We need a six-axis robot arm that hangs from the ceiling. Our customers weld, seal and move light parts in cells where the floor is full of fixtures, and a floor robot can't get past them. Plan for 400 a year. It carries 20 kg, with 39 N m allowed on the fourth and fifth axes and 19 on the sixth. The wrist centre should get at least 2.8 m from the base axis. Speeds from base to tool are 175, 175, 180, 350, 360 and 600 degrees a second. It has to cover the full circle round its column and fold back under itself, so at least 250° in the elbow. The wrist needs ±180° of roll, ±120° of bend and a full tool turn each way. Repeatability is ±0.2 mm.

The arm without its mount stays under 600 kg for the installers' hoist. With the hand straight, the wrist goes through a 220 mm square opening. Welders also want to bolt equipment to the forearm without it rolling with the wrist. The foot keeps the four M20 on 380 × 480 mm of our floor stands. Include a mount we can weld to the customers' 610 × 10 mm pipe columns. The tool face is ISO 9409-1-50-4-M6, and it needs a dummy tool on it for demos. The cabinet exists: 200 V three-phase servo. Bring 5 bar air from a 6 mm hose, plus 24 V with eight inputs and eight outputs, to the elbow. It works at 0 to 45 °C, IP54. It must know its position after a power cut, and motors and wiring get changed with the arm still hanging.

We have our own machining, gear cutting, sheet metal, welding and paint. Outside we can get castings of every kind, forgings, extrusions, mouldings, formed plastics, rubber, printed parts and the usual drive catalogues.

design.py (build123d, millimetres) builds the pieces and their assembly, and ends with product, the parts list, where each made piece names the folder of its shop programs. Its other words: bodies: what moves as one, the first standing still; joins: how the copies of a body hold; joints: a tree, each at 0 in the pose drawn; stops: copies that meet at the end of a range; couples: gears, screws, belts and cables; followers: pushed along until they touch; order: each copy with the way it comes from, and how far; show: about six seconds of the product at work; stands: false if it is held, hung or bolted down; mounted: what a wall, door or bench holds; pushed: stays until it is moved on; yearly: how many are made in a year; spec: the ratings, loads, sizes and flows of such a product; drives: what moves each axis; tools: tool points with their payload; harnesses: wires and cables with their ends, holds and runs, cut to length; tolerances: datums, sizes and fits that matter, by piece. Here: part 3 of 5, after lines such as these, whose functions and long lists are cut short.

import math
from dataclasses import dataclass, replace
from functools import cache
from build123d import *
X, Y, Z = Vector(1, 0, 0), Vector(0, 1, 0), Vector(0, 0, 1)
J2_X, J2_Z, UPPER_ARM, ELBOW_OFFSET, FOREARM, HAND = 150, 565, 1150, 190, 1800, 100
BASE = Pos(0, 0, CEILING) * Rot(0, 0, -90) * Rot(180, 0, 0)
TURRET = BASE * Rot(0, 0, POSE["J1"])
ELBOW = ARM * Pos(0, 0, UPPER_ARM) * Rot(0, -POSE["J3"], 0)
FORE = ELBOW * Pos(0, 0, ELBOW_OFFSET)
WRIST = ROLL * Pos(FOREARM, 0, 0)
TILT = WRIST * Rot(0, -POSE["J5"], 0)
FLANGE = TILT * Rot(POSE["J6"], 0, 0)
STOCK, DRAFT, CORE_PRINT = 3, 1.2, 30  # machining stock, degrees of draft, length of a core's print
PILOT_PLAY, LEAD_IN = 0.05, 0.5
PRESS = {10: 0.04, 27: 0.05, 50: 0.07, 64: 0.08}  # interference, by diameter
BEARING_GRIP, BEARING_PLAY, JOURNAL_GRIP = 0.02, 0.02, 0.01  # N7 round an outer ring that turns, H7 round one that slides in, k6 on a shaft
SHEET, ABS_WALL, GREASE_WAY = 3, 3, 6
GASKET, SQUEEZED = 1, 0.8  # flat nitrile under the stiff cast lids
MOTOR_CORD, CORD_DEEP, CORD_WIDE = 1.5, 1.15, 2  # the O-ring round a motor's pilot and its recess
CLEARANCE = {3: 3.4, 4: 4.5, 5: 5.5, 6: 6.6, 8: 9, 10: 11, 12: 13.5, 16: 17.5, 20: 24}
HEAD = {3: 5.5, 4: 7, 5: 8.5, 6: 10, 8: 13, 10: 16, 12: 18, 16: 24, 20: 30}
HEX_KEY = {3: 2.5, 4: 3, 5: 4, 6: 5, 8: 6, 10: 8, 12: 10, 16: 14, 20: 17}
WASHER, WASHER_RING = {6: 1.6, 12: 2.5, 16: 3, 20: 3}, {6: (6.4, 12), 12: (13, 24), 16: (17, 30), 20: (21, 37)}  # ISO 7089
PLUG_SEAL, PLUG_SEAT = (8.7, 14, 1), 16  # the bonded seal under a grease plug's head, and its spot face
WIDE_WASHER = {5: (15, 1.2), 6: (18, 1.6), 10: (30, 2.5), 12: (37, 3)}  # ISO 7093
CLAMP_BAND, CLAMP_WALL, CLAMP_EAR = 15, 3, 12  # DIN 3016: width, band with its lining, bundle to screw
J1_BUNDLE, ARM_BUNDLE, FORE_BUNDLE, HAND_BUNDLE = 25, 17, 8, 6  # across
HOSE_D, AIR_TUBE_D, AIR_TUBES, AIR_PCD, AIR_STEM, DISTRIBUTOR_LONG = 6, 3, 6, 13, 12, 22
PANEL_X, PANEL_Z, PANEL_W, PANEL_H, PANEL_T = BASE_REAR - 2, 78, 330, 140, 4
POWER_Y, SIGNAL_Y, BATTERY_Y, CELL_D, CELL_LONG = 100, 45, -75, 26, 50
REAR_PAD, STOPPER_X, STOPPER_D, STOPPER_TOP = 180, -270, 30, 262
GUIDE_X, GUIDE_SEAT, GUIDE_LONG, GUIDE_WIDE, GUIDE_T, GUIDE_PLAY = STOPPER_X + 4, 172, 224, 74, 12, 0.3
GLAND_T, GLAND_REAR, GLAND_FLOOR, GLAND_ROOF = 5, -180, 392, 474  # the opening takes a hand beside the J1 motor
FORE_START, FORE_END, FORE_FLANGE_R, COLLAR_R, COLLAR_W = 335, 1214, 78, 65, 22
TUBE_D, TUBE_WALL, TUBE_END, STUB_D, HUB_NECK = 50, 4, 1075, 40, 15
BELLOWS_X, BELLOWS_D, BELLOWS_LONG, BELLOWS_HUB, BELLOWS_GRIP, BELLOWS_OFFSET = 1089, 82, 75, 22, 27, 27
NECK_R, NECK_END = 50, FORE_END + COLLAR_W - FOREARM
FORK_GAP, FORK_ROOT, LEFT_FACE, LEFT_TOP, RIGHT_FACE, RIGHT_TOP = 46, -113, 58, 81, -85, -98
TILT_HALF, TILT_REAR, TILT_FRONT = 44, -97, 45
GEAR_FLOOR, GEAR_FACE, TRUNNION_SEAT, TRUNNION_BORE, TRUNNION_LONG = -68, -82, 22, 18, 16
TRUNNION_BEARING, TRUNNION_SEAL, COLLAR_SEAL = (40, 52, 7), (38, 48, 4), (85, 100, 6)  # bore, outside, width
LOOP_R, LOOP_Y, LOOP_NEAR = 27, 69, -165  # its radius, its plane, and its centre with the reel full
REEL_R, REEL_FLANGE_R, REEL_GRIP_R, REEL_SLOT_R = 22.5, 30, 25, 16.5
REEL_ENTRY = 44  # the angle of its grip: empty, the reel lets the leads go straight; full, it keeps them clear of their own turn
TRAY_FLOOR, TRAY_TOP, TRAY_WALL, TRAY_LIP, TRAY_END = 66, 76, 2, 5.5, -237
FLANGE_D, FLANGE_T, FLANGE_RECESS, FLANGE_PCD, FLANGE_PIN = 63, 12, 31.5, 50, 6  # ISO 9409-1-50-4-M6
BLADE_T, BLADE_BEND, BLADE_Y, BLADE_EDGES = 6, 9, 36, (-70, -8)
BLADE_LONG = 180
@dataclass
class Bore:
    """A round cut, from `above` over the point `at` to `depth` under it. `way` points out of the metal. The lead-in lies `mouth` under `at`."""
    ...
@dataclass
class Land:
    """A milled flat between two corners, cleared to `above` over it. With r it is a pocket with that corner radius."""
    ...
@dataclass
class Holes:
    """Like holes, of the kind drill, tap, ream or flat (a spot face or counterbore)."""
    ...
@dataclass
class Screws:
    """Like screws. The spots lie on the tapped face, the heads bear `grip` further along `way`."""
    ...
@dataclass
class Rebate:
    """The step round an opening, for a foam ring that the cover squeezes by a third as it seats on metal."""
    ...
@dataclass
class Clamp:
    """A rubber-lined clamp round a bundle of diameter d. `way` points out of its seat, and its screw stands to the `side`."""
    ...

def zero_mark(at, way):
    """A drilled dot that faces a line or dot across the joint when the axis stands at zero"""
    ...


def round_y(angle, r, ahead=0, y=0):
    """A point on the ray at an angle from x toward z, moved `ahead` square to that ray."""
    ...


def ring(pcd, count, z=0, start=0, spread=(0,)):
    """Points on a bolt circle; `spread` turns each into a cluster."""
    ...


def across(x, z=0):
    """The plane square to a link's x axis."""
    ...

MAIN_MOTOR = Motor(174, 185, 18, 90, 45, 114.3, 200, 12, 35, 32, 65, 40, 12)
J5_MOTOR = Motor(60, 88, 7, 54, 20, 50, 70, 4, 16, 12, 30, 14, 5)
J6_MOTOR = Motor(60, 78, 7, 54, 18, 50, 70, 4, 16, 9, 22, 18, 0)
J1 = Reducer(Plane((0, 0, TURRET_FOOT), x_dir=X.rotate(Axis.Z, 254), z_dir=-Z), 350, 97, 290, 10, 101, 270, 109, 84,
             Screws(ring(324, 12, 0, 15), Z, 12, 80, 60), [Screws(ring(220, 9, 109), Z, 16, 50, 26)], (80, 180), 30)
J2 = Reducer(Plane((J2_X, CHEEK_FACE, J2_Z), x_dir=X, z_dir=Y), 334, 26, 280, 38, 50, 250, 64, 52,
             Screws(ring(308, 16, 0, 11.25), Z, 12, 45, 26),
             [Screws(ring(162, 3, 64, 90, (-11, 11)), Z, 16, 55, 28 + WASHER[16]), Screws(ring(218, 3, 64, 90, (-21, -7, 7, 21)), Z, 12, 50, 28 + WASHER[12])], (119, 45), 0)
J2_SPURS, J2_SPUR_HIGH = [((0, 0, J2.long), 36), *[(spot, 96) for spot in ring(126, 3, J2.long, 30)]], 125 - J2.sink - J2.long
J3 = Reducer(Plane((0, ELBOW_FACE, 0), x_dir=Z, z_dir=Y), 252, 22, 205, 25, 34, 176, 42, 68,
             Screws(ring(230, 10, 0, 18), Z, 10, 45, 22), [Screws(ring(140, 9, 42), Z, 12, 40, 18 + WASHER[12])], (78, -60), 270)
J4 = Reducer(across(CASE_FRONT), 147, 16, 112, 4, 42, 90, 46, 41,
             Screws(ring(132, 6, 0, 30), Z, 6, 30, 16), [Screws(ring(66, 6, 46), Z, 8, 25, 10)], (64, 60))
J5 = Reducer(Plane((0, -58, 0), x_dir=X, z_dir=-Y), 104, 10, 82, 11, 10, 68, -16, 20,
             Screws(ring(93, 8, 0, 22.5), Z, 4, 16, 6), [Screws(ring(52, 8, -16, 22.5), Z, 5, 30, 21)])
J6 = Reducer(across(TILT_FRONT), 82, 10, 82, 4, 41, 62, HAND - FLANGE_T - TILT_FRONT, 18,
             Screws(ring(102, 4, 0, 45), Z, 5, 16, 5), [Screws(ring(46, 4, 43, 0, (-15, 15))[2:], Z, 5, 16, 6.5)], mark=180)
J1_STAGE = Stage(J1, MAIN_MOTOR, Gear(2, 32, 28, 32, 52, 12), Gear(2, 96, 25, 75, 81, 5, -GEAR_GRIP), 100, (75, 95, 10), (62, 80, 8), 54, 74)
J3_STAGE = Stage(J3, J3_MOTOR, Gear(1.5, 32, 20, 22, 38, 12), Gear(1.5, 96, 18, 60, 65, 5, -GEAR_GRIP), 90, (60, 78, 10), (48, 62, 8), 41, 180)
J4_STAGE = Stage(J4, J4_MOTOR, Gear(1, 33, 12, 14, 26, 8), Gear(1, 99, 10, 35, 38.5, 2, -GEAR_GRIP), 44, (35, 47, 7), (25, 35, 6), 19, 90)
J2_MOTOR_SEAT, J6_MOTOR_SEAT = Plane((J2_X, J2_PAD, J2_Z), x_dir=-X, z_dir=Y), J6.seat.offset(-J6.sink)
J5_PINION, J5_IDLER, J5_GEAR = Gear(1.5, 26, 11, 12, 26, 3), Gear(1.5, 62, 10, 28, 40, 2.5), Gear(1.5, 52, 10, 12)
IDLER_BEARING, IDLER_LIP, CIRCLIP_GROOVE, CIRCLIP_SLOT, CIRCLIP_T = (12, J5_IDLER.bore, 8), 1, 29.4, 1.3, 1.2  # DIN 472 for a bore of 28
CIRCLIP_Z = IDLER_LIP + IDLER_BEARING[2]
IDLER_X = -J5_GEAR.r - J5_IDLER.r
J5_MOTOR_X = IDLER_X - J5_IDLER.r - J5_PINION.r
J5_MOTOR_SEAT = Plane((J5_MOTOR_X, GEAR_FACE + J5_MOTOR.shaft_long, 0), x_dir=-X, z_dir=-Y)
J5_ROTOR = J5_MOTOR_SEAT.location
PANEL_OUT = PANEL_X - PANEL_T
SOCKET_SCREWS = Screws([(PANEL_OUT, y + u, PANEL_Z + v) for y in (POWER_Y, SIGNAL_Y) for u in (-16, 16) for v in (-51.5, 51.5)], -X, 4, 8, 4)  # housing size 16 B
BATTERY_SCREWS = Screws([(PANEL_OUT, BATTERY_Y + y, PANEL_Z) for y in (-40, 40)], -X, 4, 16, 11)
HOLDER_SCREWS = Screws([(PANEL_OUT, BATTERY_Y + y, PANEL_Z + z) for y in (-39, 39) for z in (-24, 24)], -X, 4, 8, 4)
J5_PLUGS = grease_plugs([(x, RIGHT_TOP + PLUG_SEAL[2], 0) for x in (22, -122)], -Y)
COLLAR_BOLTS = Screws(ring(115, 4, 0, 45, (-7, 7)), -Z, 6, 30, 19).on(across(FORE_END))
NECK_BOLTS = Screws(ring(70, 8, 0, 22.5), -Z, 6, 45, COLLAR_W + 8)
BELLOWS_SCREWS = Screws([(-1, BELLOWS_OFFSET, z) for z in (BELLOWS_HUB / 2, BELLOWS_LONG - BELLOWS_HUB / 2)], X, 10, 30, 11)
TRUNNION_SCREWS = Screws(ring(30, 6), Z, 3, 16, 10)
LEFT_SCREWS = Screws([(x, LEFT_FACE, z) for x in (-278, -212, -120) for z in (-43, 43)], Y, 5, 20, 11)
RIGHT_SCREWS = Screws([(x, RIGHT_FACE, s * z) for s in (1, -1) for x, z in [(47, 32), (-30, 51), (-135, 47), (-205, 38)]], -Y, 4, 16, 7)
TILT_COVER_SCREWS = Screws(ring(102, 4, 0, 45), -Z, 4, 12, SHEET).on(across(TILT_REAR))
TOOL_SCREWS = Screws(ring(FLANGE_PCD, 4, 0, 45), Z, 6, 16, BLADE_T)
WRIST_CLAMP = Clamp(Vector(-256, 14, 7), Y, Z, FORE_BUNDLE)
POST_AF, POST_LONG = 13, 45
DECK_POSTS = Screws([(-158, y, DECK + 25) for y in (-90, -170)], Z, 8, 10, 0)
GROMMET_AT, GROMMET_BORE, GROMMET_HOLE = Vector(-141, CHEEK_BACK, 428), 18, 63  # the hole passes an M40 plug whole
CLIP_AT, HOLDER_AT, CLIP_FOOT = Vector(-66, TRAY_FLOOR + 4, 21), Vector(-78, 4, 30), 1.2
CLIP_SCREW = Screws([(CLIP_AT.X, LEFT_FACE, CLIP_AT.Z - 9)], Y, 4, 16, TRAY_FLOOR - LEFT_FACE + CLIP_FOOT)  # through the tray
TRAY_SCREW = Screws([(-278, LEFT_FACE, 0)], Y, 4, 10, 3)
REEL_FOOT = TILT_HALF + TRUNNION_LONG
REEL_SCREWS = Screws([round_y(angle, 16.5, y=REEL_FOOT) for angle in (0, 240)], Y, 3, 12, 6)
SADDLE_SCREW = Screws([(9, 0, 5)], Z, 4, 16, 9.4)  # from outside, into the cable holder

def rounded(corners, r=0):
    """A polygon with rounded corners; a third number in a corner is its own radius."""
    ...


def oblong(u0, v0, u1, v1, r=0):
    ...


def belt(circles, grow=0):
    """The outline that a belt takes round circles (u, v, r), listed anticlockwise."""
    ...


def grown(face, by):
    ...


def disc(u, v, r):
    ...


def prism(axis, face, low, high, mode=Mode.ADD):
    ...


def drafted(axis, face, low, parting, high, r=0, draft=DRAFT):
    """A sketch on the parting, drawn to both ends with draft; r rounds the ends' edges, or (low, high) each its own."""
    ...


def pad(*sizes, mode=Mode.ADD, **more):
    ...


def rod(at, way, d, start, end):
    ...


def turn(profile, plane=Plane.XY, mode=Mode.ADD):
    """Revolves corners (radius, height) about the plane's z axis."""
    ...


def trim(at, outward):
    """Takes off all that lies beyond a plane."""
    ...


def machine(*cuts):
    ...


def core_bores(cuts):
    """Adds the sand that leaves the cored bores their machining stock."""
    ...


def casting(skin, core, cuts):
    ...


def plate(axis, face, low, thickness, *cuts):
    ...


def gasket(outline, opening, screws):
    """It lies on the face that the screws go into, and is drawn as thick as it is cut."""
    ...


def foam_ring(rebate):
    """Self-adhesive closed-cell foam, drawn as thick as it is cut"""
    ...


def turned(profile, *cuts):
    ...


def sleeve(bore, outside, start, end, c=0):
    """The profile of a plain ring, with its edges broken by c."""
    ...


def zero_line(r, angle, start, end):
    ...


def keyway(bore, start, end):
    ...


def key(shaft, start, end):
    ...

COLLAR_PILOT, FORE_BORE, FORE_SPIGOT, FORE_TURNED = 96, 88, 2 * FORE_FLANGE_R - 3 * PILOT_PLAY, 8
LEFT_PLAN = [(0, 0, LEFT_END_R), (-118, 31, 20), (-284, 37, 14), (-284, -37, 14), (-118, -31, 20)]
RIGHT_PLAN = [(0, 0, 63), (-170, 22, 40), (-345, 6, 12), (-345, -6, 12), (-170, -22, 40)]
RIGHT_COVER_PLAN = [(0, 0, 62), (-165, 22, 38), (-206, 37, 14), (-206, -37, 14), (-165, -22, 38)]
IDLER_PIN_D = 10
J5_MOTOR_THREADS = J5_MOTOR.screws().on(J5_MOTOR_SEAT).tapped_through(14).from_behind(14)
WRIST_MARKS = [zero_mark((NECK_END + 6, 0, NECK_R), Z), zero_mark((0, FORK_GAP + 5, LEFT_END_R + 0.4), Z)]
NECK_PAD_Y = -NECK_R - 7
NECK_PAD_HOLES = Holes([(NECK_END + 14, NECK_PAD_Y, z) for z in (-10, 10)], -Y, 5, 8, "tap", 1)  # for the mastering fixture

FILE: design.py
WRIST_CUTS = [
    Land((-240, RIGHT_FACE, -70), (70, RIGHT_FACE, 70), -Y, "right face"),
    Bore(Vector(IDLER_X, RIGHT_FACE, 0), -Y, 2 * J5_IDLER.r + 8, GEAR_FLOOR - RIGHT_FACE, "idler room", cored=True),
    Bore(Vector(J5_MOTOR_X, RIGHT_FACE, 0), -Y, 46, 38, "pinion room"),
    Bore(Y * RIGHT_FACE, -Y, J5.outer + 2, J5.seat.origin.Y - RIGHT_FACE, "reducer room", cored=True),
    Bore(J5.seat.origin, -Y, J5.spigot, 16, "reducer pilot", cored=True, lead_in=LEAD_IN),
    J5.case_screws.on(J5.seat).tapped_through(12), Holes([(IDLER_X, GEAR_FLOOR, 0)], -Y, IDLER_PIN_D, 23, "ream"), RIGHT_SCREWS.tapped(),
    Land((-310, LEFT_FACE, -60), (50, LEFT_FACE, 60), Y, "left face"),
    Bore(Y * LEFT_FACE, Y, TRUNNION_BEARING[1] + BEARING_PLAY, TRUNNION_BEARING[2] + 0.5, "bearing seat", lead_in=LEAD_IN),  # the outer ring floats
    Bore(Y * LEFT_FACE, Y, TRUNNION_SEAL[1], 13, "seal seat", lead_in=LEAD_IN, mouth=TRUNNION_BEARING[2] + 0.5),
    Land((J5_MOTOR_X - 32, J5_MOTOR_SEAT.origin.Y, -32), (J5_MOTOR_X + 31.5, J5_MOTOR_SEAT.origin.Y, 32), Y, "motor seat", r=10),
    Bore(J5_MOTOR_SEAT.origin, Y, J5_MOTOR.pilot, 4, "motor pilot", 0.5), J5_MOTOR.recess(J5_MOTOR_SEAT),
    replace(J5_MOTOR_THREADS, d=9, depth=0, kind="flat", above=20), J5_MOTOR_THREADS, LEFT_SCREWS.tapped(),
    WRIST_CLAMP.screw().tapped(), CLIP_SCREW.tapped(), TRAY_SCREW.tapped(), *WRIST_MARKS, NECK_PAD_HOLES,
    Bore(X * NECK_END, -X, 2 * NECK_R + 8, 0, "neck face"), Bore(X * NECK_END, -X, 56, 4, "collar pilot", lead_in=LEAD_IN), NECK_BOLTS.on(across(NECK_END)).tapped()]


def wrist_gear_side():
    with BuildPart() as side:
        pad(Y, belt(RIGHT_PLAN), RIGHT_FACE - STOCK, 0, 0)
        trim((-228, RIGHT_FACE - STOCK, 0), (-0.36, -1, 0))
    return side.part


@cache
def wrist_housing_skin():
    with BuildPart() as skin:
        turn([(0, NECK_END - STOCK), (NECK_R, NECK_END - STOCK), (NECK_R, -225), (0, -225)], across(0))
        pad(Y, belt(LEFT_PLAN, 1.5), 0, 0, LEFT_FACE + STOCK)
        add(wrist_gear_side())
        pad(Y, oblong(NECK_END + 3, -18, NECK_END + 45, 18, 4), NECK_PAD_Y, -40, -40, 2, 3)
    return skin.part


@cache
def wrist_housing_core():
    with BuildPart() as core:
        turn([(0, NECK_END - 4), (24, NECK_END - 4), (24, NECK_END + 24), (42, NECK_END + 36, 6), (42, -330, 10), (30, -300), (30, -270), (0, -270)], across(0))
        prism(Y, oblong(-286, -34, FORK_ROOT - 6, 34, 10), -20, LEFT_FACE + STOCK + 1)
        prism(Y, oblong(-234, -34, FORK_ROOT - 6, 34, 10), J5_MOTOR_SEAT.origin.Y + STOCK, 0)
        core_bores(WRIST_CUTS)
        add(rod(WRIST_CLAMP.screw().spots[0], Y, 27, -60, 0), mode=Mode.SUBTRACT)
        x, _, z = TRAY_SCREW.spots[0]
        prism(Y, oblong(x - 20, z - 8, x + 7, z + 8, 5), LEFT_FACE - 16, LEFT_FACE + STOCK + 1, Mode.SUBTRACT)  # lug for the cable tray
        prism(Z, oblong(FORK_ROOT, -FORK_GAP, 80, FORK_GAP, 4), -70, 70)
    return core.part


def make_wrist_housing():
    return casting(wrist_housing_skin(), wrist_housing_core(), WRIST_CUTS)


LEFT_RIM, RIGHT_RIM = LEFT_FACE - STOCK, RIGHT_FACE + STOCK
LEFT_ROOM = belt([(0, 0, 35), (-276, 23, 12), (-276, -23, 12)])
LEFT_BEVEL_X, LEFT_BEVEL = -272, (-0.5, 1, 0)
RIGHT_ROOM = belt([(0, 0, 42), (J5_MOTOR_X - 20, 0, 26)])
LEFT_REBATE = Rebate(LEFT_ROOM, LEFT_FACE, -Y, 4)
LEFT_COVER_CUTS = [Land((-310, LEFT_FACE, -60), (50, LEFT_FACE, 60), -Y, "rim"), LEFT_REBATE, LEFT_SCREWS.spot_faced(13, 11), LEFT_SCREWS.cleared()]
RIGHT_COVER_CUTS = [Land((-235, RIGHT_FACE - SQUEEZED, -70), (70, RIGHT_FACE - SQUEEZED, 70), Y, "rim"), RIGHT_SCREWS.spot_faced(7), RIGHT_SCREWS.cleared(),
                    J5_PLUGS.seat_faced(2, PLUG_SEAT), J5_PLUGS.tapped_through(J5_PLUGS.length)]


def wrist_cable_cover_skin():
    with BuildPart() as skin:
        pad(Y, belt(LEFT_PLAN), LEFT_RIM, LEFT_RIM, LEFT_TOP, 9, 3)
        trim((LEFT_BEVEL_X, LEFT_TOP, 0), LEFT_BEVEL)
    return skin.part


def wrist_cable_cover_core():
    with BuildPart() as core:
        pad(Y, LEFT_ROOM, LEFT_RIM, LEFT_RIM, LEFT_TOP - 4, 3, 3)
        trim((LEFT_BEVEL_X + 1, LEFT_TOP - 4, 0), LEFT_BEVEL)
    return core.part


def make_wrist_cable_cover():
    return casting(wrist_cable_cover_skin(), wrist_cable_cover_core(), LEFT_COVER_CUTS)


def wrist_gear_cover_skin():
    return drafted(Y, belt(RIGHT_COVER_PLAN), RIGHT_TOP, RIGHT_RIM, RIGHT_RIM, 8, 3)


def wrist_gear_cover_core():
    with BuildPart() as core:
        pad(Y, RIGHT_ROOM, RIGHT_TOP + 5, RIGHT_RIM, RIGHT_RIM, 3, 3)
        for x, y, z in J5_PLUGS.heads():
            pad(Y, disc(x, z, 11), y, y, y + J5_PLUGS.length, draft=10, mode=Mode.SUBTRACT)
    return core.part


def make_wrist_gear_cover():
    return casting(wrist_gear_cover_skin(), wrist_gear_cover_core(), RIGHT_COVER_CUTS)


def make_cable_cover_gasket():
    return foam_ring(LEFT_REBATE)


def make_gear_cover_gasket():
    return gasket(belt(RIGHT_COVER_PLAN), belt([(0, 0, 44), (-165, 0, 40)]), RIGHT_SCREWS)


TILT_END, TILT_ROOM = oblong(-TILT_HALF, -TILT_HALF, TILT_HALF, TILT_HALF, 8), rounded([(-32, -35, 13), (37, -35, 20), (37, 35, 20), (-32, 35, 13)])
TILT_REBATE = Rebate(TILT_ROOM, TILT_REAR, -X, 4)
TRUNNION_FACE = Plane(Y * TILT_HALF, x_dir=Z, z_dir=Y)
J6_DOWEL = Holes(ring(96, 1, 0, 55), Z, 4, 6, "ream")  # clocks the J6 unit
SADDLE_ON_BODY = SADDLE_SCREW.on(Plane(HOLDER_AT))
TILT_TOP_HOLES = [SADDLE_ON_BODY.countersunk(), zero_mark((0, TILT_HALF - 10, TILT_HALF + 0.5), Z)]
TILT_CUTS = [Land((TILT_REAR - 6, -TILT_HALF, -50), (TILT_FRONT + 6, -TILT_HALF, 50), -Y, "right side"),
             Bore(Y * -TILT_HALF, -Y, J5.carrier, 2, "carrier pilot", lead_in=LEAD_IN), J5.carrier_screws[0].on(J5.seat).tapped(14),
             Bore(Y * -TILT_HALF, -Y, TRUNNION_SEAT, 2 * TILT_HALF + 1, "trunnion seat"),  # through both walls, in line with the pilot
             Land((TILT_REAR - 6, TILT_HALF, -50), (TILT_FRONT + 6, TILT_HALF, 50), Y, "left side"), Bore(Y * TILT_HALF, Y, TRUNNION_SEAT, 1, "trunnion seat", lead_in=LEAD_IN),
             TRUNNION_SCREWS.on(TRUNNION_FACE).tapped_through(7),
             Land((TILT_FRONT, -50, -50), (TILT_FRONT, 50, 50), X, "front"), Bore(J6.seat.origin, X, J6.spigot, J6.sink + 2, "reducer pilot", lead_in=LEAD_IN),
             J6.case_screws.on(J6.seat).tapped(), replace(J6_DOWEL, spots=[J6.seat.from_local_coords(J6_DOWEL.spots[0])], way=X),
             Land((TILT_REAR, -50, -50), (TILT_REAR, 50, 50), -X, "rear"), TILT_COVER_SCREWS.tapped(), TILT_REBATE, *TILT_TOP_HOLES]


@cache
def tilt_body_skin():
    outline = oblong(-TILT_HALF - STOCK, -TILT_HALF - 1, TILT_HALF + STOCK, TILT_HALF + 1, 10)
    return drafted(X, outline, TILT_REAR - STOCK, (TILT_REAR + TILT_FRONT) / 2, TILT_FRONT + STOCK, draft=1)


@cache
def tilt_body_core():
    with BuildPart() as core:
        prism(X, TILT_ROOM, TILT_REAR - STOCK - 1, TILT_FRONT - J6.sink - 1)
        add(rod(J6.seat.origin, X, J6.spigot - 2 * STOCK, -J6.sink - 1, STOCK + 1))
    return core.part


def make_tilt_body():
    return casting(tilt_body_skin(), tilt_body_core(), TILT_CUTS)


def make_tilt_cover():
    return plate(X, TILT_END, TILT_REAR - SHEET, SHEET, TILT_COVER_SCREWS.countersunk())


def make_tilt_gasket():
    return foam_ring(TILT_REBATE)


TRUNNION_R, TRACK_R, JOURNAL_R = (TRUNNION_SEAT - PILOT_PLAY) / 2, TRUNNION_SEAL[0] / 2, (TRUNNION_BEARING[0] + JOURNAL_GRIP) / 2
LINER_FLANGE_R = TRUNNION_BORE / 2 + 2.5
TRUNNION_SPIGOT, JOURNAL_END, IDLER_PIN_R = 6, LEFT_FACE - TILT_HALF, (IDLER_PIN_D + PRESS[IDLER_PIN_D]) / 2
TRUNNION = [(TRUNNION_BORE / 2 + 0.3, -TRUNNION_SPIGOT), (TRUNNION_R - 0.5, -TRUNNION_SPIGOT), (TRUNNION_R, 0.5 - TRUNNION_SPIGOT), (TRUNNION_R, 0), (TRACK_R - 1, 0),
            (TRACK_R, 2), (TRACK_R, 6.4), (JOURNAL_R - 0.3, 6.4), (JOURNAL_R, 7), (JOURNAL_R, JOURNAL_END), (21.5, JOURNAL_END), (21.5, TRUNNION_LONG),
            (TRUNNION_BORE / 2 + 0.5, TRUNNION_LONG), (TRUNNION_BORE / 2, TRUNNION_LONG - 0.5), (TRUNNION_BORE / 2, 0.3 - TRUNNION_SPIGOT)]
TRUNNION_HOLES = [TRUNNION_SCREWS.spot_faced(TRUNNION_LONG - TRUNNION_SCREWS.grip, 6), TRUNNION_SCREWS.cleared(),
                  replace(REEL_SCREWS, spots=[TRUNNION_FACE.to_local_coords(p) for p in REEL_SCREWS.spots], way=Z).tapped()]
IDLER_PIN = [(0, -31), (4.5, -31), (IDLER_PIN_R, -30), (IDLER_PIN_R, -13), (8, -13), (8, -8), (6, -8), (6, -0.6), (5.5, -0.1), (0, -0.1)]
IDLER_PIN_THREAD = Holes([(0, 0, 0)], Z, 5, 13, "tap")
TOOL_FLANGE = [(10.5, -FLANGE_T), (FLANGE_D / 2 - 0.5, -FLANGE_T), (FLANGE_D / 2, 0.5 - FLANGE_T), (FLANGE_D / 2, -0.5), (FLANGE_D / 2 - 0.5, 0),
               (FLANGE_RECESS / 2 + 0.5, 0), (FLANGE_RECESS / 2, -0.5), (FLANGE_RECESS / 2, -6), (10, -6), (10, 0.5 - FLANGE_T)]
FLANGE_DOWEL = Holes([(FLANGE_PCD / 2, 0, J6.long)], Z, FLANGE_PIN, 8)  # in the carrier; it takes the rear third of the flange's pin hole
FLANGE_SCREWS = J6.carrier_screws[0].on(Plane.XY.offset(-J6.long - FLANGE_T))
TOOL_FLANGE_CUTS = [FLANGE_SCREWS.spot_faced(6, 9), FLANGE_SCREWS.cleared(), TOOL_SCREWS.tapped_through(FLANGE_T), Holes([(FLANGE_PCD / 2, 0, 0)], Z, FLANGE_PIN, FLANGE_T, "ream")]


def make_trunnion():
    return turned(TRUNNION, *TRUNNION_HOLES)


def reel_slot(angle, y=LOOP_Y):
    """A point of the slot that curls in from the reel's grip to the trunnion's bore."""
    return round_y(REEL_ENTRY, REEL_GRIP_R - REEL_SLOT_R, 5.5, y) + round_y(REEL_ENTRY + angle, REEL_SLOT_R)

REEL_GRIP = Plane(round_y(REEL_ENTRY, REEL_GRIP_R, 2.5, LOOP_Y), x_dir=Y, z_dir=round_y(REEL_ENTRY, 0, 1))


def make_cable_reel():
    """The leads snap into a keyhole at its rim, tuck under a lip, and lie still from there to the motor"""
    roof = LOOP_Y + HAND_BUNDLE / 2 + 0.8
    with BuildPart() as piece:
        prism(Y, disc(0, 0, REEL_R), REEL_FOOT, TRAY_TOP)
        prism(Y, disc(0, 0, REEL_FLANGE_R), TRAY_FLOOR - 4, TRAY_FLOOR)
        prism(Y, Rot(0, 0, REEL_ENTRY + 65) * disc(REEL_GRIP_R - 18, 0, 18), roof, TRAY_TOP)  # lip
        for start, floor, top in ((10, TRAY_FLOOR, roof), (108, TRAY_FLOOR - 2.5, TRAY_TOP)):
            with BuildSketch(mode=Mode.PRIVATE) as slot:
                SlotArc(Edge.make_three_point_arc(*[(p.X, p.Z) for p in map(reel_slot, (start, 160, 190))]), HAND_BUNDLE + 2)
            prism(Y, slot.face(), floor, top, Mode.SUBTRACT)
        extrude(REEL_GRIP * oblong(-4, -4.5, 4, 4.5), 2, both=True)
        keyhole = disc(0.1, 0, HAND_BUNDLE / 2) + rounded([(0, -2.2), (3, -2.2), (4, -2.8), (8, -2.8), (8, 2.8), (4, 2.8), (3, 2.2), (0, 2.2)])
        extrude(REEL_GRIP * keyhole, 8, both=True, mode=Mode.SUBTRACT)
        prism(Y, disc(0, 0, LINER_FLANGE_R + 0.2), REEL_FOOT, TRAY_TOP, Mode.SUBTRACT)
        machine(REEL_SCREWS.cleared(), REEL_SCREWS.spot_faced(10))
    return piece.part


def make_cable_tray():
    """The loop rolls under the lip of its wall. The plug pairs lie in the window, their tails behind a fence"""
    half, under = REEL_FLANGE_R + 1, TRAY_FLOOR - 2
    track, (clip_x, _, clip_z), (tab_x, _, _) = belt([(0, 0, half), (TRAY_END, 0, half)]), CLIP_SCREW.spots[0], TRAY_SCREW.spots[0]
    with BuildPart() as channel:
        prism(Y, track, TRAY_FLOOR, TRAY_TOP - TRAY_WALL)
        fillet(channel.faces().sort_by(Axis.Y)[0].edges(), HAND_BUNDLE / 2 + 1)
    with BuildPart() as piece:
        prism(Y, grown(track, TRAY_WALL), LEFT_FACE, TRAY_TOP)
        fillet(piece.faces().sort_by(Axis.Y)[-1].edges(), TRAY_WALL - 0.2)
        prism(Y, track, LEFT_FACE, under, Mode.SUBTRACT)
        add(channel.part, mode=Mode.SUBTRACT)
        prism(Y, grown(track, -TRAY_LIP), TRAY_FLOOR, TRAY_TOP, Mode.SUBTRACT)
        prism(Y, track & oblong(-half - 1, -50, 50, 50), under, TRAY_TOP - TRAY_WALL, Mode.SUBTRACT)  # here the reel's flange is the floor
        prism(Y, oblong(LOOP_NEAR - 18, -17, -85, 17, 12), under, TRAY_FLOOR, Mode.SUBTRACT)  # window
        prism(Y, oblong(-75, -19, -42, -17, 0.9), TRAY_FLOOR, TRAY_TOP)  # fence
        prism(Y, disc(clip_x, clip_z, 6), LEFT_FACE, under)
        prism(Y, oblong(tab_x - 6, -7, TRAY_END - half + 0.5, 7, 1), LEFT_FACE, LEFT_FACE + TRAY_SCREW.grip)
        machine(CLIP_SCREW.cleared(), TRAY_SCREW.cleared())
    return piece.part


def make_idler_pin():
    return turned(IDLER_PIN, IDLER_PIN_THREAD)


def make_tool_flange():
    return turned(TOOL_FLANGE, *TOOL_FLANGE_CUTS)


BLADE_FOOT = [(-36, -30, 8), (BLADE_Y - 12, BLADE_EDGES[0], 8), (BLADE_Y, BLADE_EDGES[0], 0), (BLADE_Y, BLADE_EDGES[1], 0),
              (BLADE_Y - 7, BLADE_EDGES[1], 3), (BLADE_Y - 7, 36, 8), (-36, 36, 8)]


def make_display_blade():
    inner, outer = BLADE_Y + BLADE_BEND, BLADE_Y + BLADE_BEND + BLADE_T
    with BuildPart() as piece:
        prism(X, rounded(BLADE_FOOT), 0, BLADE_T)
        prism(Z, rounded([(0, BLADE_Y - 2), (BLADE_T, BLADE_Y - 2), (BLADE_T, inner, BLADE_BEND), (BLADE_LONG, inner), (BLADE_LONG, outer),
                          (0, outer, BLADE_BEND + BLADE_T)]), *BLADE_EDGES)
        machine(TOOL_SCREWS.on(across(0)).cleared())
    return piece.part


# ======== Gears and cable pipes

def gear_outline(gear):
    """Involute teeth of 20 degrees, the first on +x."""
    pressure = math.radians(20)
    base, root, tip = gear.r * math.cos(pressure), gear.r - 1.25 * gear.module, gear.r + gear.module

    def flank(r, k, side):
        roll = math.acos(min(base / r, 1))
        half = (math.pi * gear.module / 2 - gear.backlash) / (2 * gear.r) + math.tan(pressure) - pressure - math.tan(roll) + roll
        angle = 2 * math.pi * k / gear.teeth + side * half
        return Vector(r * math.cos(angle), r * math.sin(angle))

    start, outline = max(base, root), []
    for k in range(gear.teeth):
        for side in (-1, 1):
            outline.append(Edge.make_three_point_arc(*[flank(r, k, side) for r in (start, (start + tip) / 2, tip)]))
            if start > root:
                outline.append(Edge.make_line(flank(root, k, side), flank(start, k, side)))
        outline += [Edge.make_line(flank(tip, k, -1), flank(tip, k, 1)), Edge.make_line(flank(root, k, 1), flank(root, k + 1, -1))]
    return Face(Wire(outline))


def gear_blank(gear, stock=0):
    """The turned profile, with `stock` in the bore for grinding. The idler's bearing lies between a lip and a circlip."""
    bore, tip, hub, long, c = gear.ground_bore / 2, gear.r + gear.module, gear.hub_d / 2, gear.long, LEAD_IN
    back = [(hub, gear.face), (hub, long)] if hub else []
    front = [(bore - stock, IDLER_LIP), (bore - 1.5, IDLER_LIP), (bore - 1.5, 0)] if gear is J5_IDLER else [(bore - stock, c + stock), (bore + c, 0)]
    return [(tip, 0), (tip, gear.face), *back, (bore + c, long), (bore - stock, long - c - stock), *front]


def spur_gear(gear):
    with BuildPart() as piece:
        turn([(r + 1 if r > gear.r else r, z) for r, z in gear_blank(gear)])
        prism(Z, gear_outline(gear), -1, gear.long + 1, Mode.INTERSECT)
        if gear is J5_IDLER:
            turn(sleeve(0, CIRCLIP_GROOVE, CIRCLIP_Z, CIRCLIP_Z + CIRCLIP_SLOT), mode=Mode.SUBTRACT)
        else:
            keyway(gear.bore, 0, gear.long)
    return piece.part


SEAL_CONE, SEAL_CONE_LONG = {25: 2.5, 48: 3.5, 62: 4}, 6  # DIN 3760: how much smaller a shaft starts that goes in against the lip


def pipe_profile(stage, stock=0):
    """Its flange lies in the carrier's face, the seat behind it is pressed in, and the far end runs in the lip seal. `stock` is left on both for grinding."""
    d, bore, long = stage.seal[0], stage.pipe_bore / 2, stage.reducer.long + stage.pipe_depth
    r, seat = d / 2, (d + 2 + PRESS[d + 2]) / 2
    return [(bore + 0.8, -long), (r - SEAL_CONE[d] / 2, -long), (r + stock, SEAL_CONE_LONG * (1 + 2 * stock / SEAL_CONE[d]) - long), (r + stock, 2 * stock - 17),
            (seat + stock, 2 * stock - 15), (seat + stock, -4), (r + 4, -4), (r + 4, -0.5), (bore + 1.5, -0.5), (bore, -2), (bore, 0.8 - long)]


def make_j1_pinion():
    return spur_gear(J1_STAGE.pinion)


def make_j1_centre_gear():
    return spur_gear(J1_STAGE.gear)


def make_j1_cable_pipe():
    return turned(pipe_profile(J1_STAGE))


def make_j3_pinion():
    return spur_gear(J3_STAGE.pinion)


def make_j3_centre_gear():
    return spur_gear(J3_STAGE.gear)


def make_j3_cable_pipe():
    return turned(pipe_profile(J3_STAGE))


def make_j4_pinion():
    return spur_gear(J4_STAGE.pinion)


def make_j4_centre_gear():
    return spur_gear(J4_STAGE.gear)


def make_j4_cable_pipe():
    return turned(pipe_profile(J4_STAGE))


def make_j5_pinion():
    return spur_gear(J5_PINION)


def make_j5_idler():
    return spur_gear(J5_IDLER)


def make_j5_gear():
    return spur_gear(J5_GEAR)


# ======== Bought units, drawn to their outer sizes

def motor_socket(m, k):
    """The power (0) or the encoder socket (1), on the block that carries it."""
    (mouths, out), d = m.sockets(), 40 if m is MAIN_MOTOR and k == 0 else 24 if m.square > 100 else 14
    (x, y, z), barrel = mouths[k], {40: 18, 24: 10, 14: 3.5}[d]
    with BuildPart() as socket:
        add(rod(mouths[k], out, d, -barrel - 1 if out is X else -m.cap_long - 4, 0))
        if out is X:
            prism(Z, oblong(x - barrel - 0.75 * d, y - d / 2 - 1, x - barrel, y + d / 2 + 1, 1), z - d / 2 - 1, -m.long)
    return socket.part


def motor_housing(m):
    """Flange, wound stator, end shield and power socket."""
    half, flute, pilot = m.square / 2, (m.pcd - HEAD[m.screw]) / 2 - 2, (m.pilot - PILOT_PLAY) / 2
    with BuildPart() as piece:
        prism(Z, oblong(-half, -half, half, half, m.square / 6), -m.long, 0)
        prism(Z, oblong(-m.square, -m.square, m.square, m.square) - Rot(0, 0, 45) * oblong(-flute, -flute, flute, flute), -m.long, -m.flange, Mode.SUBTRACT)
        turn([(0, 0), (pilot, 0), (pilot, 2.6), (pilot - 0.4, 3), (0, 3)])
        add(motor_socket(m, 0))
        turn(rotor_profile(m, 0.5, 4), mode=Mode.SUBTRACT)
        add(motor_brake(m), mode=Mode.SUBTRACT)
        machine(m.screws().cleared())
    return piece.part


def motor_brake(m):
    return turned(sleeve(m.shaft + 6.1, 0.7 * m.square, 7 - m.long, -0.78 * m.long - 2))


def motor_encoder(m):
    (mouths, out), end = m.sockets(), -m.long - m.cap_long
    with BuildPart() as piece:
        turn([(0, end), (m.cap_d / 2, end, 4), (m.cap_d / 2, -m.long), (0, -m.long)])
        if out is X and m.square < 100:
            trim(mouths[0] - X * 4, X)
        add(motor_socket(m, 1))
        add(motor_socket(m, 0), mode=Mode.SUBTRACT)
    return piece.part


def rotor_profile(m, gap, end):
    journal, core, back, front = m.shaft / 2 + 3 + gap / 10, 0.3 * m.square + gap, -0.78 * m.long - gap / 5, -m.flange - 2 + gap / 5
    return [(0, 4 - m.long - gap), (journal, 4 - m.long - gap), (journal, back), (core, back), (core, front), (journal, front), (journal, end), (0, end)]


def motor_rotor(m):
    shoulder = m.shaft_long - m.seat_long
    with BuildPart() as piece:
        turn(rotor_profile(m, 0, shoulder))
        turn(sleeve(0, m.shaft + JOURNAL_GRIP, shoulder, m.shaft_long - 0.5))
        key(m.shaft, shoulder + 1, m.shaft_long - 2)
        if m.end_screw:
            machine(end_screw(m.end_screw, m.shaft_long).tapped())
    return piece.part


def end_screw(size, z=0):
    """The screw that holds a gear on its shaft, under a wide washer."""
    return Screws([(0, 0, z)], Z, size, {5: 12, 6: 12, 10: 20, 12: 25}[size], WIDE_WASHER[size][1])


def cord(g):
    return 3 if g.sink > 8 else 1.5


def main_bearing(r, start, end, gap):
    """The rib by which one part of a unit runs in another, as corners of a profile."""
    third = (end - start) / 3
    return [(r + gap, start), (r + gap, start + third - gap), (r + 2 + gap, start + third - gap), (r + 2 + gap, end - third + gap), (r + gap, end - third + gap), (r + gap, end)]


def ring_groove(g):
    turn(sleeve(g.spigot - 1.6 * cord(g), g.spigot + 1, -g.sink / 2 - 0.68 * cord(g), -g.sink / 2 + 0.68 * cord(g)), mode=Mode.SUBTRACT)


def reducer_case(g):
    spigot, outer = (g.spigot - PILOT_PLAY) / 2, (g.outer - PILOT_PLAY) / 2
    nose = [(spigot, g.flange), (spigot, g.nose_long)] if g.nose_long > g.flange else []
    with BuildPart() as piece:
        turn([(spigot - 0.5, -g.sink), (spigot, 0.5 - g.sink), (spigot, 0), (outer, 0), (outer, g.flange - 1), (outer - 1, g.flange), *nose,
              *main_bearing(g.carrier / 2, -g.sink, g.nose_long, 0.05)[::-1]])
        ring_groove(g)
        machine(g.case_screws.cleared(), g.case_screws.spot_faced(g.flange - g.case_screws.grip + 0.1))
        if g.mark is not None:
            zero_line(outer, g.mark, g.flange - 15, g.flange)
    return piece.part


def j4_case():
    """Its grease way runs along the nose, and comes out behind the output seal."""
    (r, angle), bore, end = J4.grease, J4.carrier / 2, J4.nose_long - 4
    way = [(r - 2, 0), (r + 2, 0), (r + 2, 10), (bore + 8, 10), (bore + 8, end), (bore - 1, end), (bore - 1, end - 4), (bore + 4, end - 4), (bore + 4, 6), (r - 2, 6)]
    with BuildPart() as piece:
        add(reducer_case(J4))
        extrude(Rot(0, 0, angle) * (Plane.XZ * rounded(way)), 2, both=True, mode=Mode.SUBTRACT)
    return piece.part


def o_ring(bore, thick, z):
    with BuildPart() as piece:
        with Locations((0, 0, z)):
            Torus((bore + thick) / 2, thick / 2)
    return piece.part


def spigot_ring(g):
    return o_ring(g.spigot - 1.6 * cord(g), cord(g), -g.sink / 2)


def motor_ring(m):
    return o_ring(m.pilot, MOTOR_CORD, CORD_DEEP / 2)


def carrier_profile(g, start, end, bore_start, bore_end):
    r = (g.carrier - PILOT_PLAY) / 2
    outside = [(r, start), *main_bearing(r, -g.sink, g.nose_long, 0)[1:-1], (r, end)]
    return [*outside, (g.bore / 2 + 0.05, end), *main_bearing(g.bore / 2, bore_start, bore_end, 0.05)[-2:0:-1], (g.bore / 2 + 0.05, start)]


def reducer_carrier(g, pipe_d=0):
    """The output side, with its cranks and cycloid discs."""
    with BuildPart() as piece:
        turn(carrier_profile(g, -g.sink, g.long, 0, g.long - 18))
        turn(sleeve(pipe_d and pipe_d + 2, g.bore + 4, g.long - 15, g.long))
        if pipe_d:
            turn(sleeve(0, pipe_d + 9, g.long - 4, g.long), mode=Mode.SUBTRACT)
            r, shoulder = main_bearing(g.bore / 2, 0, g.long - 18, 0.05)[3]  # the seat of the sleeve's bearing is open toward the motor
            turn([(0, -g.sink), (r + 1, -g.sink), (r, 1 - g.sink), (r, shoulder), (0, shoulder)], mode=Mode.SUBTRACT)
        machine(*[screws.tapped() for screws in g.carrier_screws])
        if g in (J1, J2, J3):
            machine(Holes([g.port(g.long)], Z, GREASE_WAY, g.long + g.sink))
        if g is J2:
            add([rod(spot, Z, d, 0, J2_SPUR_HIGH) for spot, d in J2_SPURS])
    return piece.part


def reducer_sleeve(stage):
    """The hollow input of a reducer, supplied apart from it, with one ground k6 seat for the keyed centre gear and the bearing.

    It runs between a shoulder in the carrier and the bearing's shoulder in the housing.
    """
    g, bore, seat = stage.reducer, stage.seal[0] / 2 + 2, (stage.gear.bore + JOURNAL_GRIP) / 2
    back = g.long - 18
    with BuildPart() as piece:
        turn([(bore, -stage.bearing_depth), (seat, -stage.bearing_depth), (seat, -stage.gear_depth), (g.bore / 2, -stage.gear_depth),
              *main_bearing(g.bore / 2, 0, back, 0)[1:-1], (g.bore / 2, back - LEAD_IN), (g.bore / 2 - LEAD_IN, back), (bore, back)])
        key(stage.gear.bore, -stage.gear_depth - stage.gear.face, -stage.gear_depth)
    return piece.part


def reducer_input(g, motor, start):
    """The input gear of a solid reducer, bored for the motor's keyed shaft."""
    with BuildPart() as piece:
        turn([(0, start), (g.bore / 2, start), *main_bearing(g.bore / 2, 0, g.long - 18, 0)[1:], (0, g.long - 18)])
        turn(sleeve(0, motor.shaft + BEARING_PLAY, start, start + motor.seat_long), mode=Mode.SUBTRACT)
        keyway(motor.shaft, start, start + motor.seat_long)
    return piece.part


def j5_carrier():
    screws = J5.carrier_screws[0]
    with BuildPart() as piece:
        turn(carrier_profile(J5, J5.long, J5.flange, -J5.sink, J5.flange))
        turn(sleeve(0, J5.bore + 4, J5.long, J5.long + 4))
        machine(screws.cleared(), screws.spot_faced(6))
    return piece.part


J5_SHAFT_LONG = J5.seat.origin.Y - GEAR_FACE


def j5_input():
    shoulder = J5_SHAFT_LONG - J5_GEAR.face
    with BuildPart() as piece:
        turn([(0, -J5.sink), *main_bearing(J5.bore / 2, -J5.sink, J5.flange, 0)[:-1], (J5.bore / 2, shoulder), (0, shoulder)])
        turn(sleeve(0, J5_GEAR.bore + JOURNAL_GRIP, shoulder, J5_SHAFT_LONG - 0.5))
        key(J5_GEAR.bore, shoulder, J5_SHAFT_LONG - 1)
        machine(end_screw(5, J5_SHAFT_LONG).tapped())
    return piece.part


J6_MOTOR_THREADS = J6_MOTOR.screws().on(Plane.XY.offset(-J6.sink)).tapped()


def j6_case():
    spigot, outer = (J6.spigot - PILOT_PLAY) / 2, J6.outer / 2
    with BuildPart() as piece:
        prism(Z, oblong(-TILT_HALF - 1, -TILT_HALF, TILT_HALF + 1, TILT_HALF, 8), 0, J6.flange)
        turn([(0, -J6.sink), (spigot - 0.5, -J6.sink), (spigot, 0.5 - J6.sink), (spigot, 1), (outer, 1), (outer, J6.nose_long - 3), (outer - 3, J6.nose_long), (0, J6.nose_long)])
        turn([(0, -J6.sink), (J6_MOTOR.pilot / 2, -J6.sink), (J6_MOTOR.pilot / 2, 3.5), (J6.carrier / 2 + 0.05, 3.5),
              *main_bearing(J6.carrier / 2, -J6.sink, J6.nose_long, 0.05)[1:], (0, J6.nose_long)], mode=Mode.SUBTRACT)
        ring_groove(J6)
        machine(J6.case_screws.cleared(), J6.case_screws.spot_faced(6), J6_MOTOR_THREADS)
        x, y, _ = J6_DOWEL.spots[0]  # a radial slot: the spigot centres, and the dowel only clocks
        prism(Z, belt([(k * x, k * y, J6_DOWEL.d / 2 + 0.01) for k in (0.99, 1.01)]), 0, J6_DOWEL.depth, Mode.SUBTRACT)
        zero_line(outer, J6.mark, J6.nose_long - 12, J6.nose_long)
    return piece.part


def j6_carrier():
    with BuildPart() as piece:
        add(reducer_carrier(J6))
        trim((0, 0, 4), -Z)
        turn(sleeve(0, 2 * TOOL_FLANGE[-1][0] - PILOT_PLAY, J6.long, J6.long + 4))
        machine(FLANGE_DOWEL)
    return piece.part


def diamond_pin():
    """Its head is relieved toward the axis: the spigot centres the flange, and the pin only clocks it."""
    head, land = FLANGE_T / 3, FLANGE_PIN / 2 - 0.005
    with BuildPart() as piece:
        turn([(0, 0), (land, 0), (land, head - LEAD_IN), (land - LEAD_IN, head), (0, head)])
        prism(Z, rounded([(2.4, 0), (0, 4.2), (-2.4, 0), (0, -4.2)]), 0, head, Mode.INTERSECT)
        turn(sleeve(0, FLANGE_PIN, -FLANGE_DOWEL.depth, 0))
    return piece.part


COLLAR_RACE = COLLAR_W - 2 - COLLAR_SEAL[2]


def collar_rings():
    """The crossed-roller bearing of J4: its outer ring is the bright collar, and holds a lip seal before the rollers."""
    race, seal, wide, pilot = COLLAR_SEAL[0] / 2, COLLAR_SEAL[1] / 2, COLLAR_W - 2, (COLLAR_PILOT - PILOT_PLAY) / 2
    with BuildPart() as outer:
        turn([(race + 1, -3), (pilot, -3), (pilot, 0), (COLLAR_R, 0), (COLLAR_R, wide - 1), (COLLAR_R - 1, wide), (seal + LEAD_IN, wide), (seal, wide - LEAD_IN),
              (seal, COLLAR_RACE), *main_bearing(race, 0, COLLAR_RACE, 0.05)[::-1]])
        machine(COLLAR_THREADS)
        zero_line(COLLAR_R, 0, wide - 10, wide)
    inner = turned([(25, 0), *main_bearing(race, 0, COLLAR_RACE, 0)[:-1], (race, wide), (race - 1, COLLAR_W), (27.975, COLLAR_W), (27.975, COLLAR_W + 3), (25, COLLAR_W + 3)],
                   NECK_BOLTS.on(Plane.XY.offset(COLLAR_W)).cleared())
    return inner, outer.part


def bellows_coupling():
    """Two slit clamp hubs on a steel bellows."""
    bore, r, start, end = STUB_D / 2, BELLOWS_D / 2, BELLOWS_HUB, BELLOWS_LONG - BELLOWS_HUB
    folds = [(r - 7 + 6 * (k % 2), start + (end - start) * k / 10) for k in range(11)]
    with BuildPart() as piece:
        turn([(bore + 1, 0), (r, 0), (r, start), *folds, (r, end), (r, BELLOWS_LONG), (bore + 1, BELLOWS_LONG), (bore, BELLOWS_LONG - 1),
              (bore, end), (r - 9, end), (r - 9, start), (bore, start), (bore, 1)])
        for z in (0, end):
            prism(Z, oblong(-1, 0, 1, r + 1), z, z + BELLOWS_HUB, Mode.SUBTRACT)
        machine(BELLOWS_SCREWS.tapped(), BELLOWS_SCREWS.cleared(), BELLOWS_SCREWS.spot_faced(30, 17))
    return piece.part


COLLAR_THREADS = replace(COLLAR_BOLTS, spots=[across(FORE_END).to_local_coords(p) for p in COLLAR_BOLTS.spots], way=-Z).tapped()


def bearing_rings(bore, outside, wide):
    race, r = bore / 2 + 0.16 * (outside - bore), outside / 2
    return (turned([(bore / 2, 0), *main_bearing(race, 0, wide, 0), (bore / 2, wide)]),
            turned([(r - 0.3, 0), (r, 0.3), (r, wide - 0.3), (r - 0.3, wide), *main_bearing(race, 0, wide, 0.05)[::-1]]))


def lip_seal(bore, outside, wide):
    a, b = bore / 2, outside / 2
    return turned([(a + 1, 0), (b, 0), (b, wide), (b - 1.5, wide), (b - 1.5, 2), (a + 2.5, 2), (a + 2, wide - 1), (a - 0.2, wide - 1), (a - 0.2, wide - 2)])


def face_seal():
    """Between the upper arm's cable tube and the cable box."""
    return turned([(50, 0), (58, 0), (58, 2.2), (53, 2.2), (58, 5.2), (57, 6), (50, 2.6)])


def hexagon(flats):
    return rounded([p[:2] for p in ring(flats / math.cos(math.pi / 6), 6)])


@cache
def cap_screw(size, length):
    head = HEAD[size] / 2
    with BuildPart() as piece:
        turn([(0, -length), (size / 2, -length), (size / 2, 0), (head, 0), (head, 0.9 * size), (head - 0.1 * size, size), (0, size)])
        prism(Z, hexagon(HEX_KEY[size]), 0.45 * size, size, Mode.SUBTRACT)
    return piece.part


@cache
def flush_screw(size, length, head):
    """A countersunk screw, or with no wider head a plug."""
    with BuildPart() as piece:
        turn([(0, -length), (size / 2, -length), *([(size / 2, (size - head) / 2)] if head > size else []), (head / 2, 0), (0, 0)])
        prism(Z, hexagon(max(size / 2, 2.5)), -0.45 * size, 0, Mode.SUBTRACT)
    return piece.part


@cache
def button_screw(size, length):
    head, high = 0.875 * size, 0.55 * size
    with BuildPart() as piece:
        turn([(0, -length), (size / 2, -length), (size / 2, 0), (head, 0), (head, 0.15 * high), (0.78 * head, 0.75 * high, 5), (0.42 * head, high), (0, high)])
        prism(Z, hexagon(0.625 * size), 0.4 * high, high, Mode.SUBTRACT)
    return piece.part


def nut(size, flats, high):
    return plate(Z, hexagon(flats), 0, high, Holes([(0, 0, high)], Z, size, high))


def washer(size):
    return turned(sleeve(*WASHER_RING[size], 0, WASHER[size]))


def wide_washer(size):
    return turned(sleeve(CLEARANCE[size] - 0.2, WIDE_WASHER[size][0], 0, WIDE_WASHER[size][1]))


def flat_ring(bore, outside, thick):
    """A bonded seal or a toothed washer, drawn as it lies when tight"""
    return turned(sleeve(bore, outside, 0, thick))


def circlip():
    r = CIRCLIP_GROOVE / 2
    return plate(Z, disc(0, 0, r) - disc(0.4, 0, r - 2.5) - oblong(0, -3, r, 3), CIRCLIP_Z, CIRCLIP_T)


def tie_post():
    with BuildPart() as piece:
        prism(Z, hexagon(POST_AF), 0, POST_LONG)
        turn(sleeve(0, DECK_POSTS.size, -DECK_POSTS.length, 0))
    return piece.part


def cable_clip():
    drop, screw = TRAY_FLOOR - CLIP_AT.Y, CLIP_SCREW.spots[0][2] - CLIP_AT.Z
    with BuildPart() as piece:
        prism(X, disc(0, 0, -drop - 0.05), -5, 5)
        prism(Y, oblong(-5, screw - 5, 5, 0), drop, drop + CLIP_FOOT)
        machine(Holes([X * 5], X, HAND_BUNDLE, 10), Holes([Z * screw], Y, CLEARANCE[4], 5))
    return piece.part


def cable_holder():
    x, _, top = SADDLE_SCREW.spots[0]
    return plate(Y, oblong(-top, -top, x + top, top, 1.5), -4, 8, Holes([Y * 4], Y, HAND_BUNDLE, 8), SADDLE_SCREW.tapped())


def cable_clamp(d):
    screw, r = Clamp(Vector(), Z, X, d).screw(), d / 2 + CLAMP_WALL
    with BuildPart() as piece:
        prism(Y, disc(0, 0, r - 0.1), -CLAMP_BAND / 2, CLAMP_BAND / 2)
        prism(Z, oblong(0, -7, d / 2 + CLAMP_EAR + 7, 7, 3), -r, screw.grip - r)
        machine(Holes([Y * CLAMP_BAND], Y, d, 2 * CLAMP_BAND), screw.cleared())
    return piece.part


def grommet():
    bore, neck, lip = GROMMET_BORE / 2, GROMMET_HOLE / 2, GROMMET_HOLE / 2 + 2
    return turned([(bore, -3), (neck, -3), (lip, -1), (lip, 0), (neck, 0), (neck, GLAND_T), (lip, GLAND_T), (lip, GLAND_T + 3, 1), (bore, GLAND_T + 3)])


def trunnion_liner():
    r = TRUNNION_BORE / 2
    return turned([(r - 1, -TRUNNION_SPIGOT, 0.6), (r, -TRUNNION_SPIGOT), (r, TRUNNION_LONG), (LINER_FLANGE_R, TRUNNION_LONG), (LINER_FLANGE_R, TRUNNION_LONG + 1),
                   (r - 1, TRUNNION_LONG + 1, 1.5)])


def bumper(stud, d, high):
    return turned([(0, -stud.length), (stud.size / 2, -stud.length), (stud.size / 2, 0), (d / 2, 0), (d / 2, high, 3), (0, high)])


def bulkhead(thread, d, long, bore=0):
    """A socket or air union that a nut holds in a plate."""
    return turned([(bore / 2, -14), (thread / 2, -14), (thread / 2, 0), (d / 2, 0), (d / 2, 4), (d / 2 - 3, 4), (d / 2 - 3, long / 2), (d / 2, long / 2),
                   (d / 2, long, 2), (bore / 2, long)])


def air_union():
    with BuildPart() as piece:
        add(bulkhead(14, 19, 20, 4))
        machine(Holes([Z * 20], Z, HOSE_D, AIR_STEM), Holes([Z * -14], -Z, HOSE_D, AIR_STEM))
        turn([(HOSE_D / 2, -10), (HOSE_D / 2, -8), (HOSE_D / 2 - COLLET_BITE, -8)])  # the teeth of its collet
    return piece.part


AIR_PORTS, COLLET_BITE = ring(AIR_PCD, AIR_TUBES, DISTRIBUTOR_LONG), 0.25


def air_distributor():
    """Its stem plugs into the back of an air union"""
    stem, room = HOSE_D / 2, (AIR_PCD + AIR_TUBE_D) / 2 + 0.5
    with BuildPart() as piece:
        turn([(2, -AIR_STEM), (stem, -AIR_STEM), (stem, 0), (10, 0, 2), (10, DISTRIBUTOR_LONG, 1), (0, DISTRIBUTOR_LONG), (0, 9), (room, 9), (room, 4), (2, 4)])
        turn(sleeve(HOSE_D - 2 * COLLET_BITE, HOSE_D + 1, -6, -4), mode=Mode.SUBTRACT)
        machine(Holes(AIR_PORTS, Z, AIR_TUBE_D, DISTRIBUTOR_LONG - 8))
    return piece.part


def panel_socket():
    with BuildPart() as piece:
        prism(Z, oblong(-56.5, -21.5, 56.5, 21.5, 4), 0, SOCKET_SCREWS.grip)
        prism(Z, oblong(-46.5, -21.5, 46.5, 21.5, 4), 0, 29)
        prism(Z, oblong(-42, -17, 42, 17, 3), -16, 0)
        prism(Z, oblong(-42, -17, 42, 17, 3), 14, 29, Mode.SUBTRACT)
        machine(Holes([(z - PANEL_Z, y - POWER_Y, 4) for _, y, z in SOCKET_SCREWS.spots[:4]], Z, CLEARANCE[4], 4))
    return piece.part


CELLS = ring(41, 4, 4 - CELL_LONG, 45)
BATTERY_HOLES = Holes([(0, y - BATTERY_Y, BATTERY_SCREWS.grip) for _, y, _ in BATTERY_SCREWS.spots], Z, CLEARANCE[4], BATTERY_SCREWS.grip)
HOLDER_HOLES = Holes([(z - PANEL_Z, y - BATTERY_Y, BATTERY_SCREWS.grip) for _, y, z in HOLDER_SCREWS.spots], Z, CLEARANCE[4], BATTERY_SCREWS.grip)


def battery_box():
    with BuildPart() as piece:
        prism(Z, oblong(-35, -46, 35, 46, 6), 0, 4)
        prism(Z, oblong(-31, -31, 31, 31, 4), -CELL_LONG, 0)
        machine(Holes(CELLS, -Z, CELL_D + 0.4, CELL_LONG), BATTERY_HOLES, HOLDER_HOLES)
    return piece.part


def battery_seal(wide=2, thick=2):
    middle = oblong(-31, -31, 31, 31, 8)
    return plate(Z, grown(middle, wide / 2) - grown(middle, -wide / 2), 4, thick)


def battery_lid():
    with BuildPart() as piece:
        prism(Z, oblong(-35, -46, 35, 46, 6), 4, BATTERY_SCREWS.grip)
        add(battery_seal(3, 1.6), mode=Mode.SUBTRACT)
        machine(BATTERY_HOLES, replace(HOLDER_HOLES, d=8))
    return piece.part


# ======== Places

def on_panel(y):
    return BASE * Plane((PANEL_OUT, y, PANEL_Z), x_dir=Z, z_dir=-X).location


def facing(at, way):
    return Plane(Vector(at), z_dir=way).location


J1_AT, J2_AT, J3_AT, J4_AT, J5_AT, J6_AT = (frame * g.seat.location for frame, g in zip((TURRET, TURRET, ELBOW, FORE, WRIST, TILT), (J1, J2, J3, J4, J5, J6)))
STAGES = {"J1": (TURRET, J1_STAGE), "J3": (ELBOW, J3_STAGE), "J4": (FORE, J4_STAGE)}
J1_END, J3_END, J4_END = (frame * stage.rotor(stage.motor.shaft_long) for frame, stage in STAGES.values())
J5_END = WRIST * J5_ROTOR * Pos(0, 0, J5_MOTOR.shaft_long)
TOOL = FLANGE * across(HAND).location
J6_MOTOR_AT, TRUNNION_AT, STOPPER_AT = TILT * J6_MOTOR_SEAT.location, TILT * TRUNNION_FACE.location, BASE * Pos(STOPPER_X, 0, GUIDE_SEAT)
BELLOWS_AT = FORE * across(BELLOWS_X).location  # clocked with its screws under the key's hole
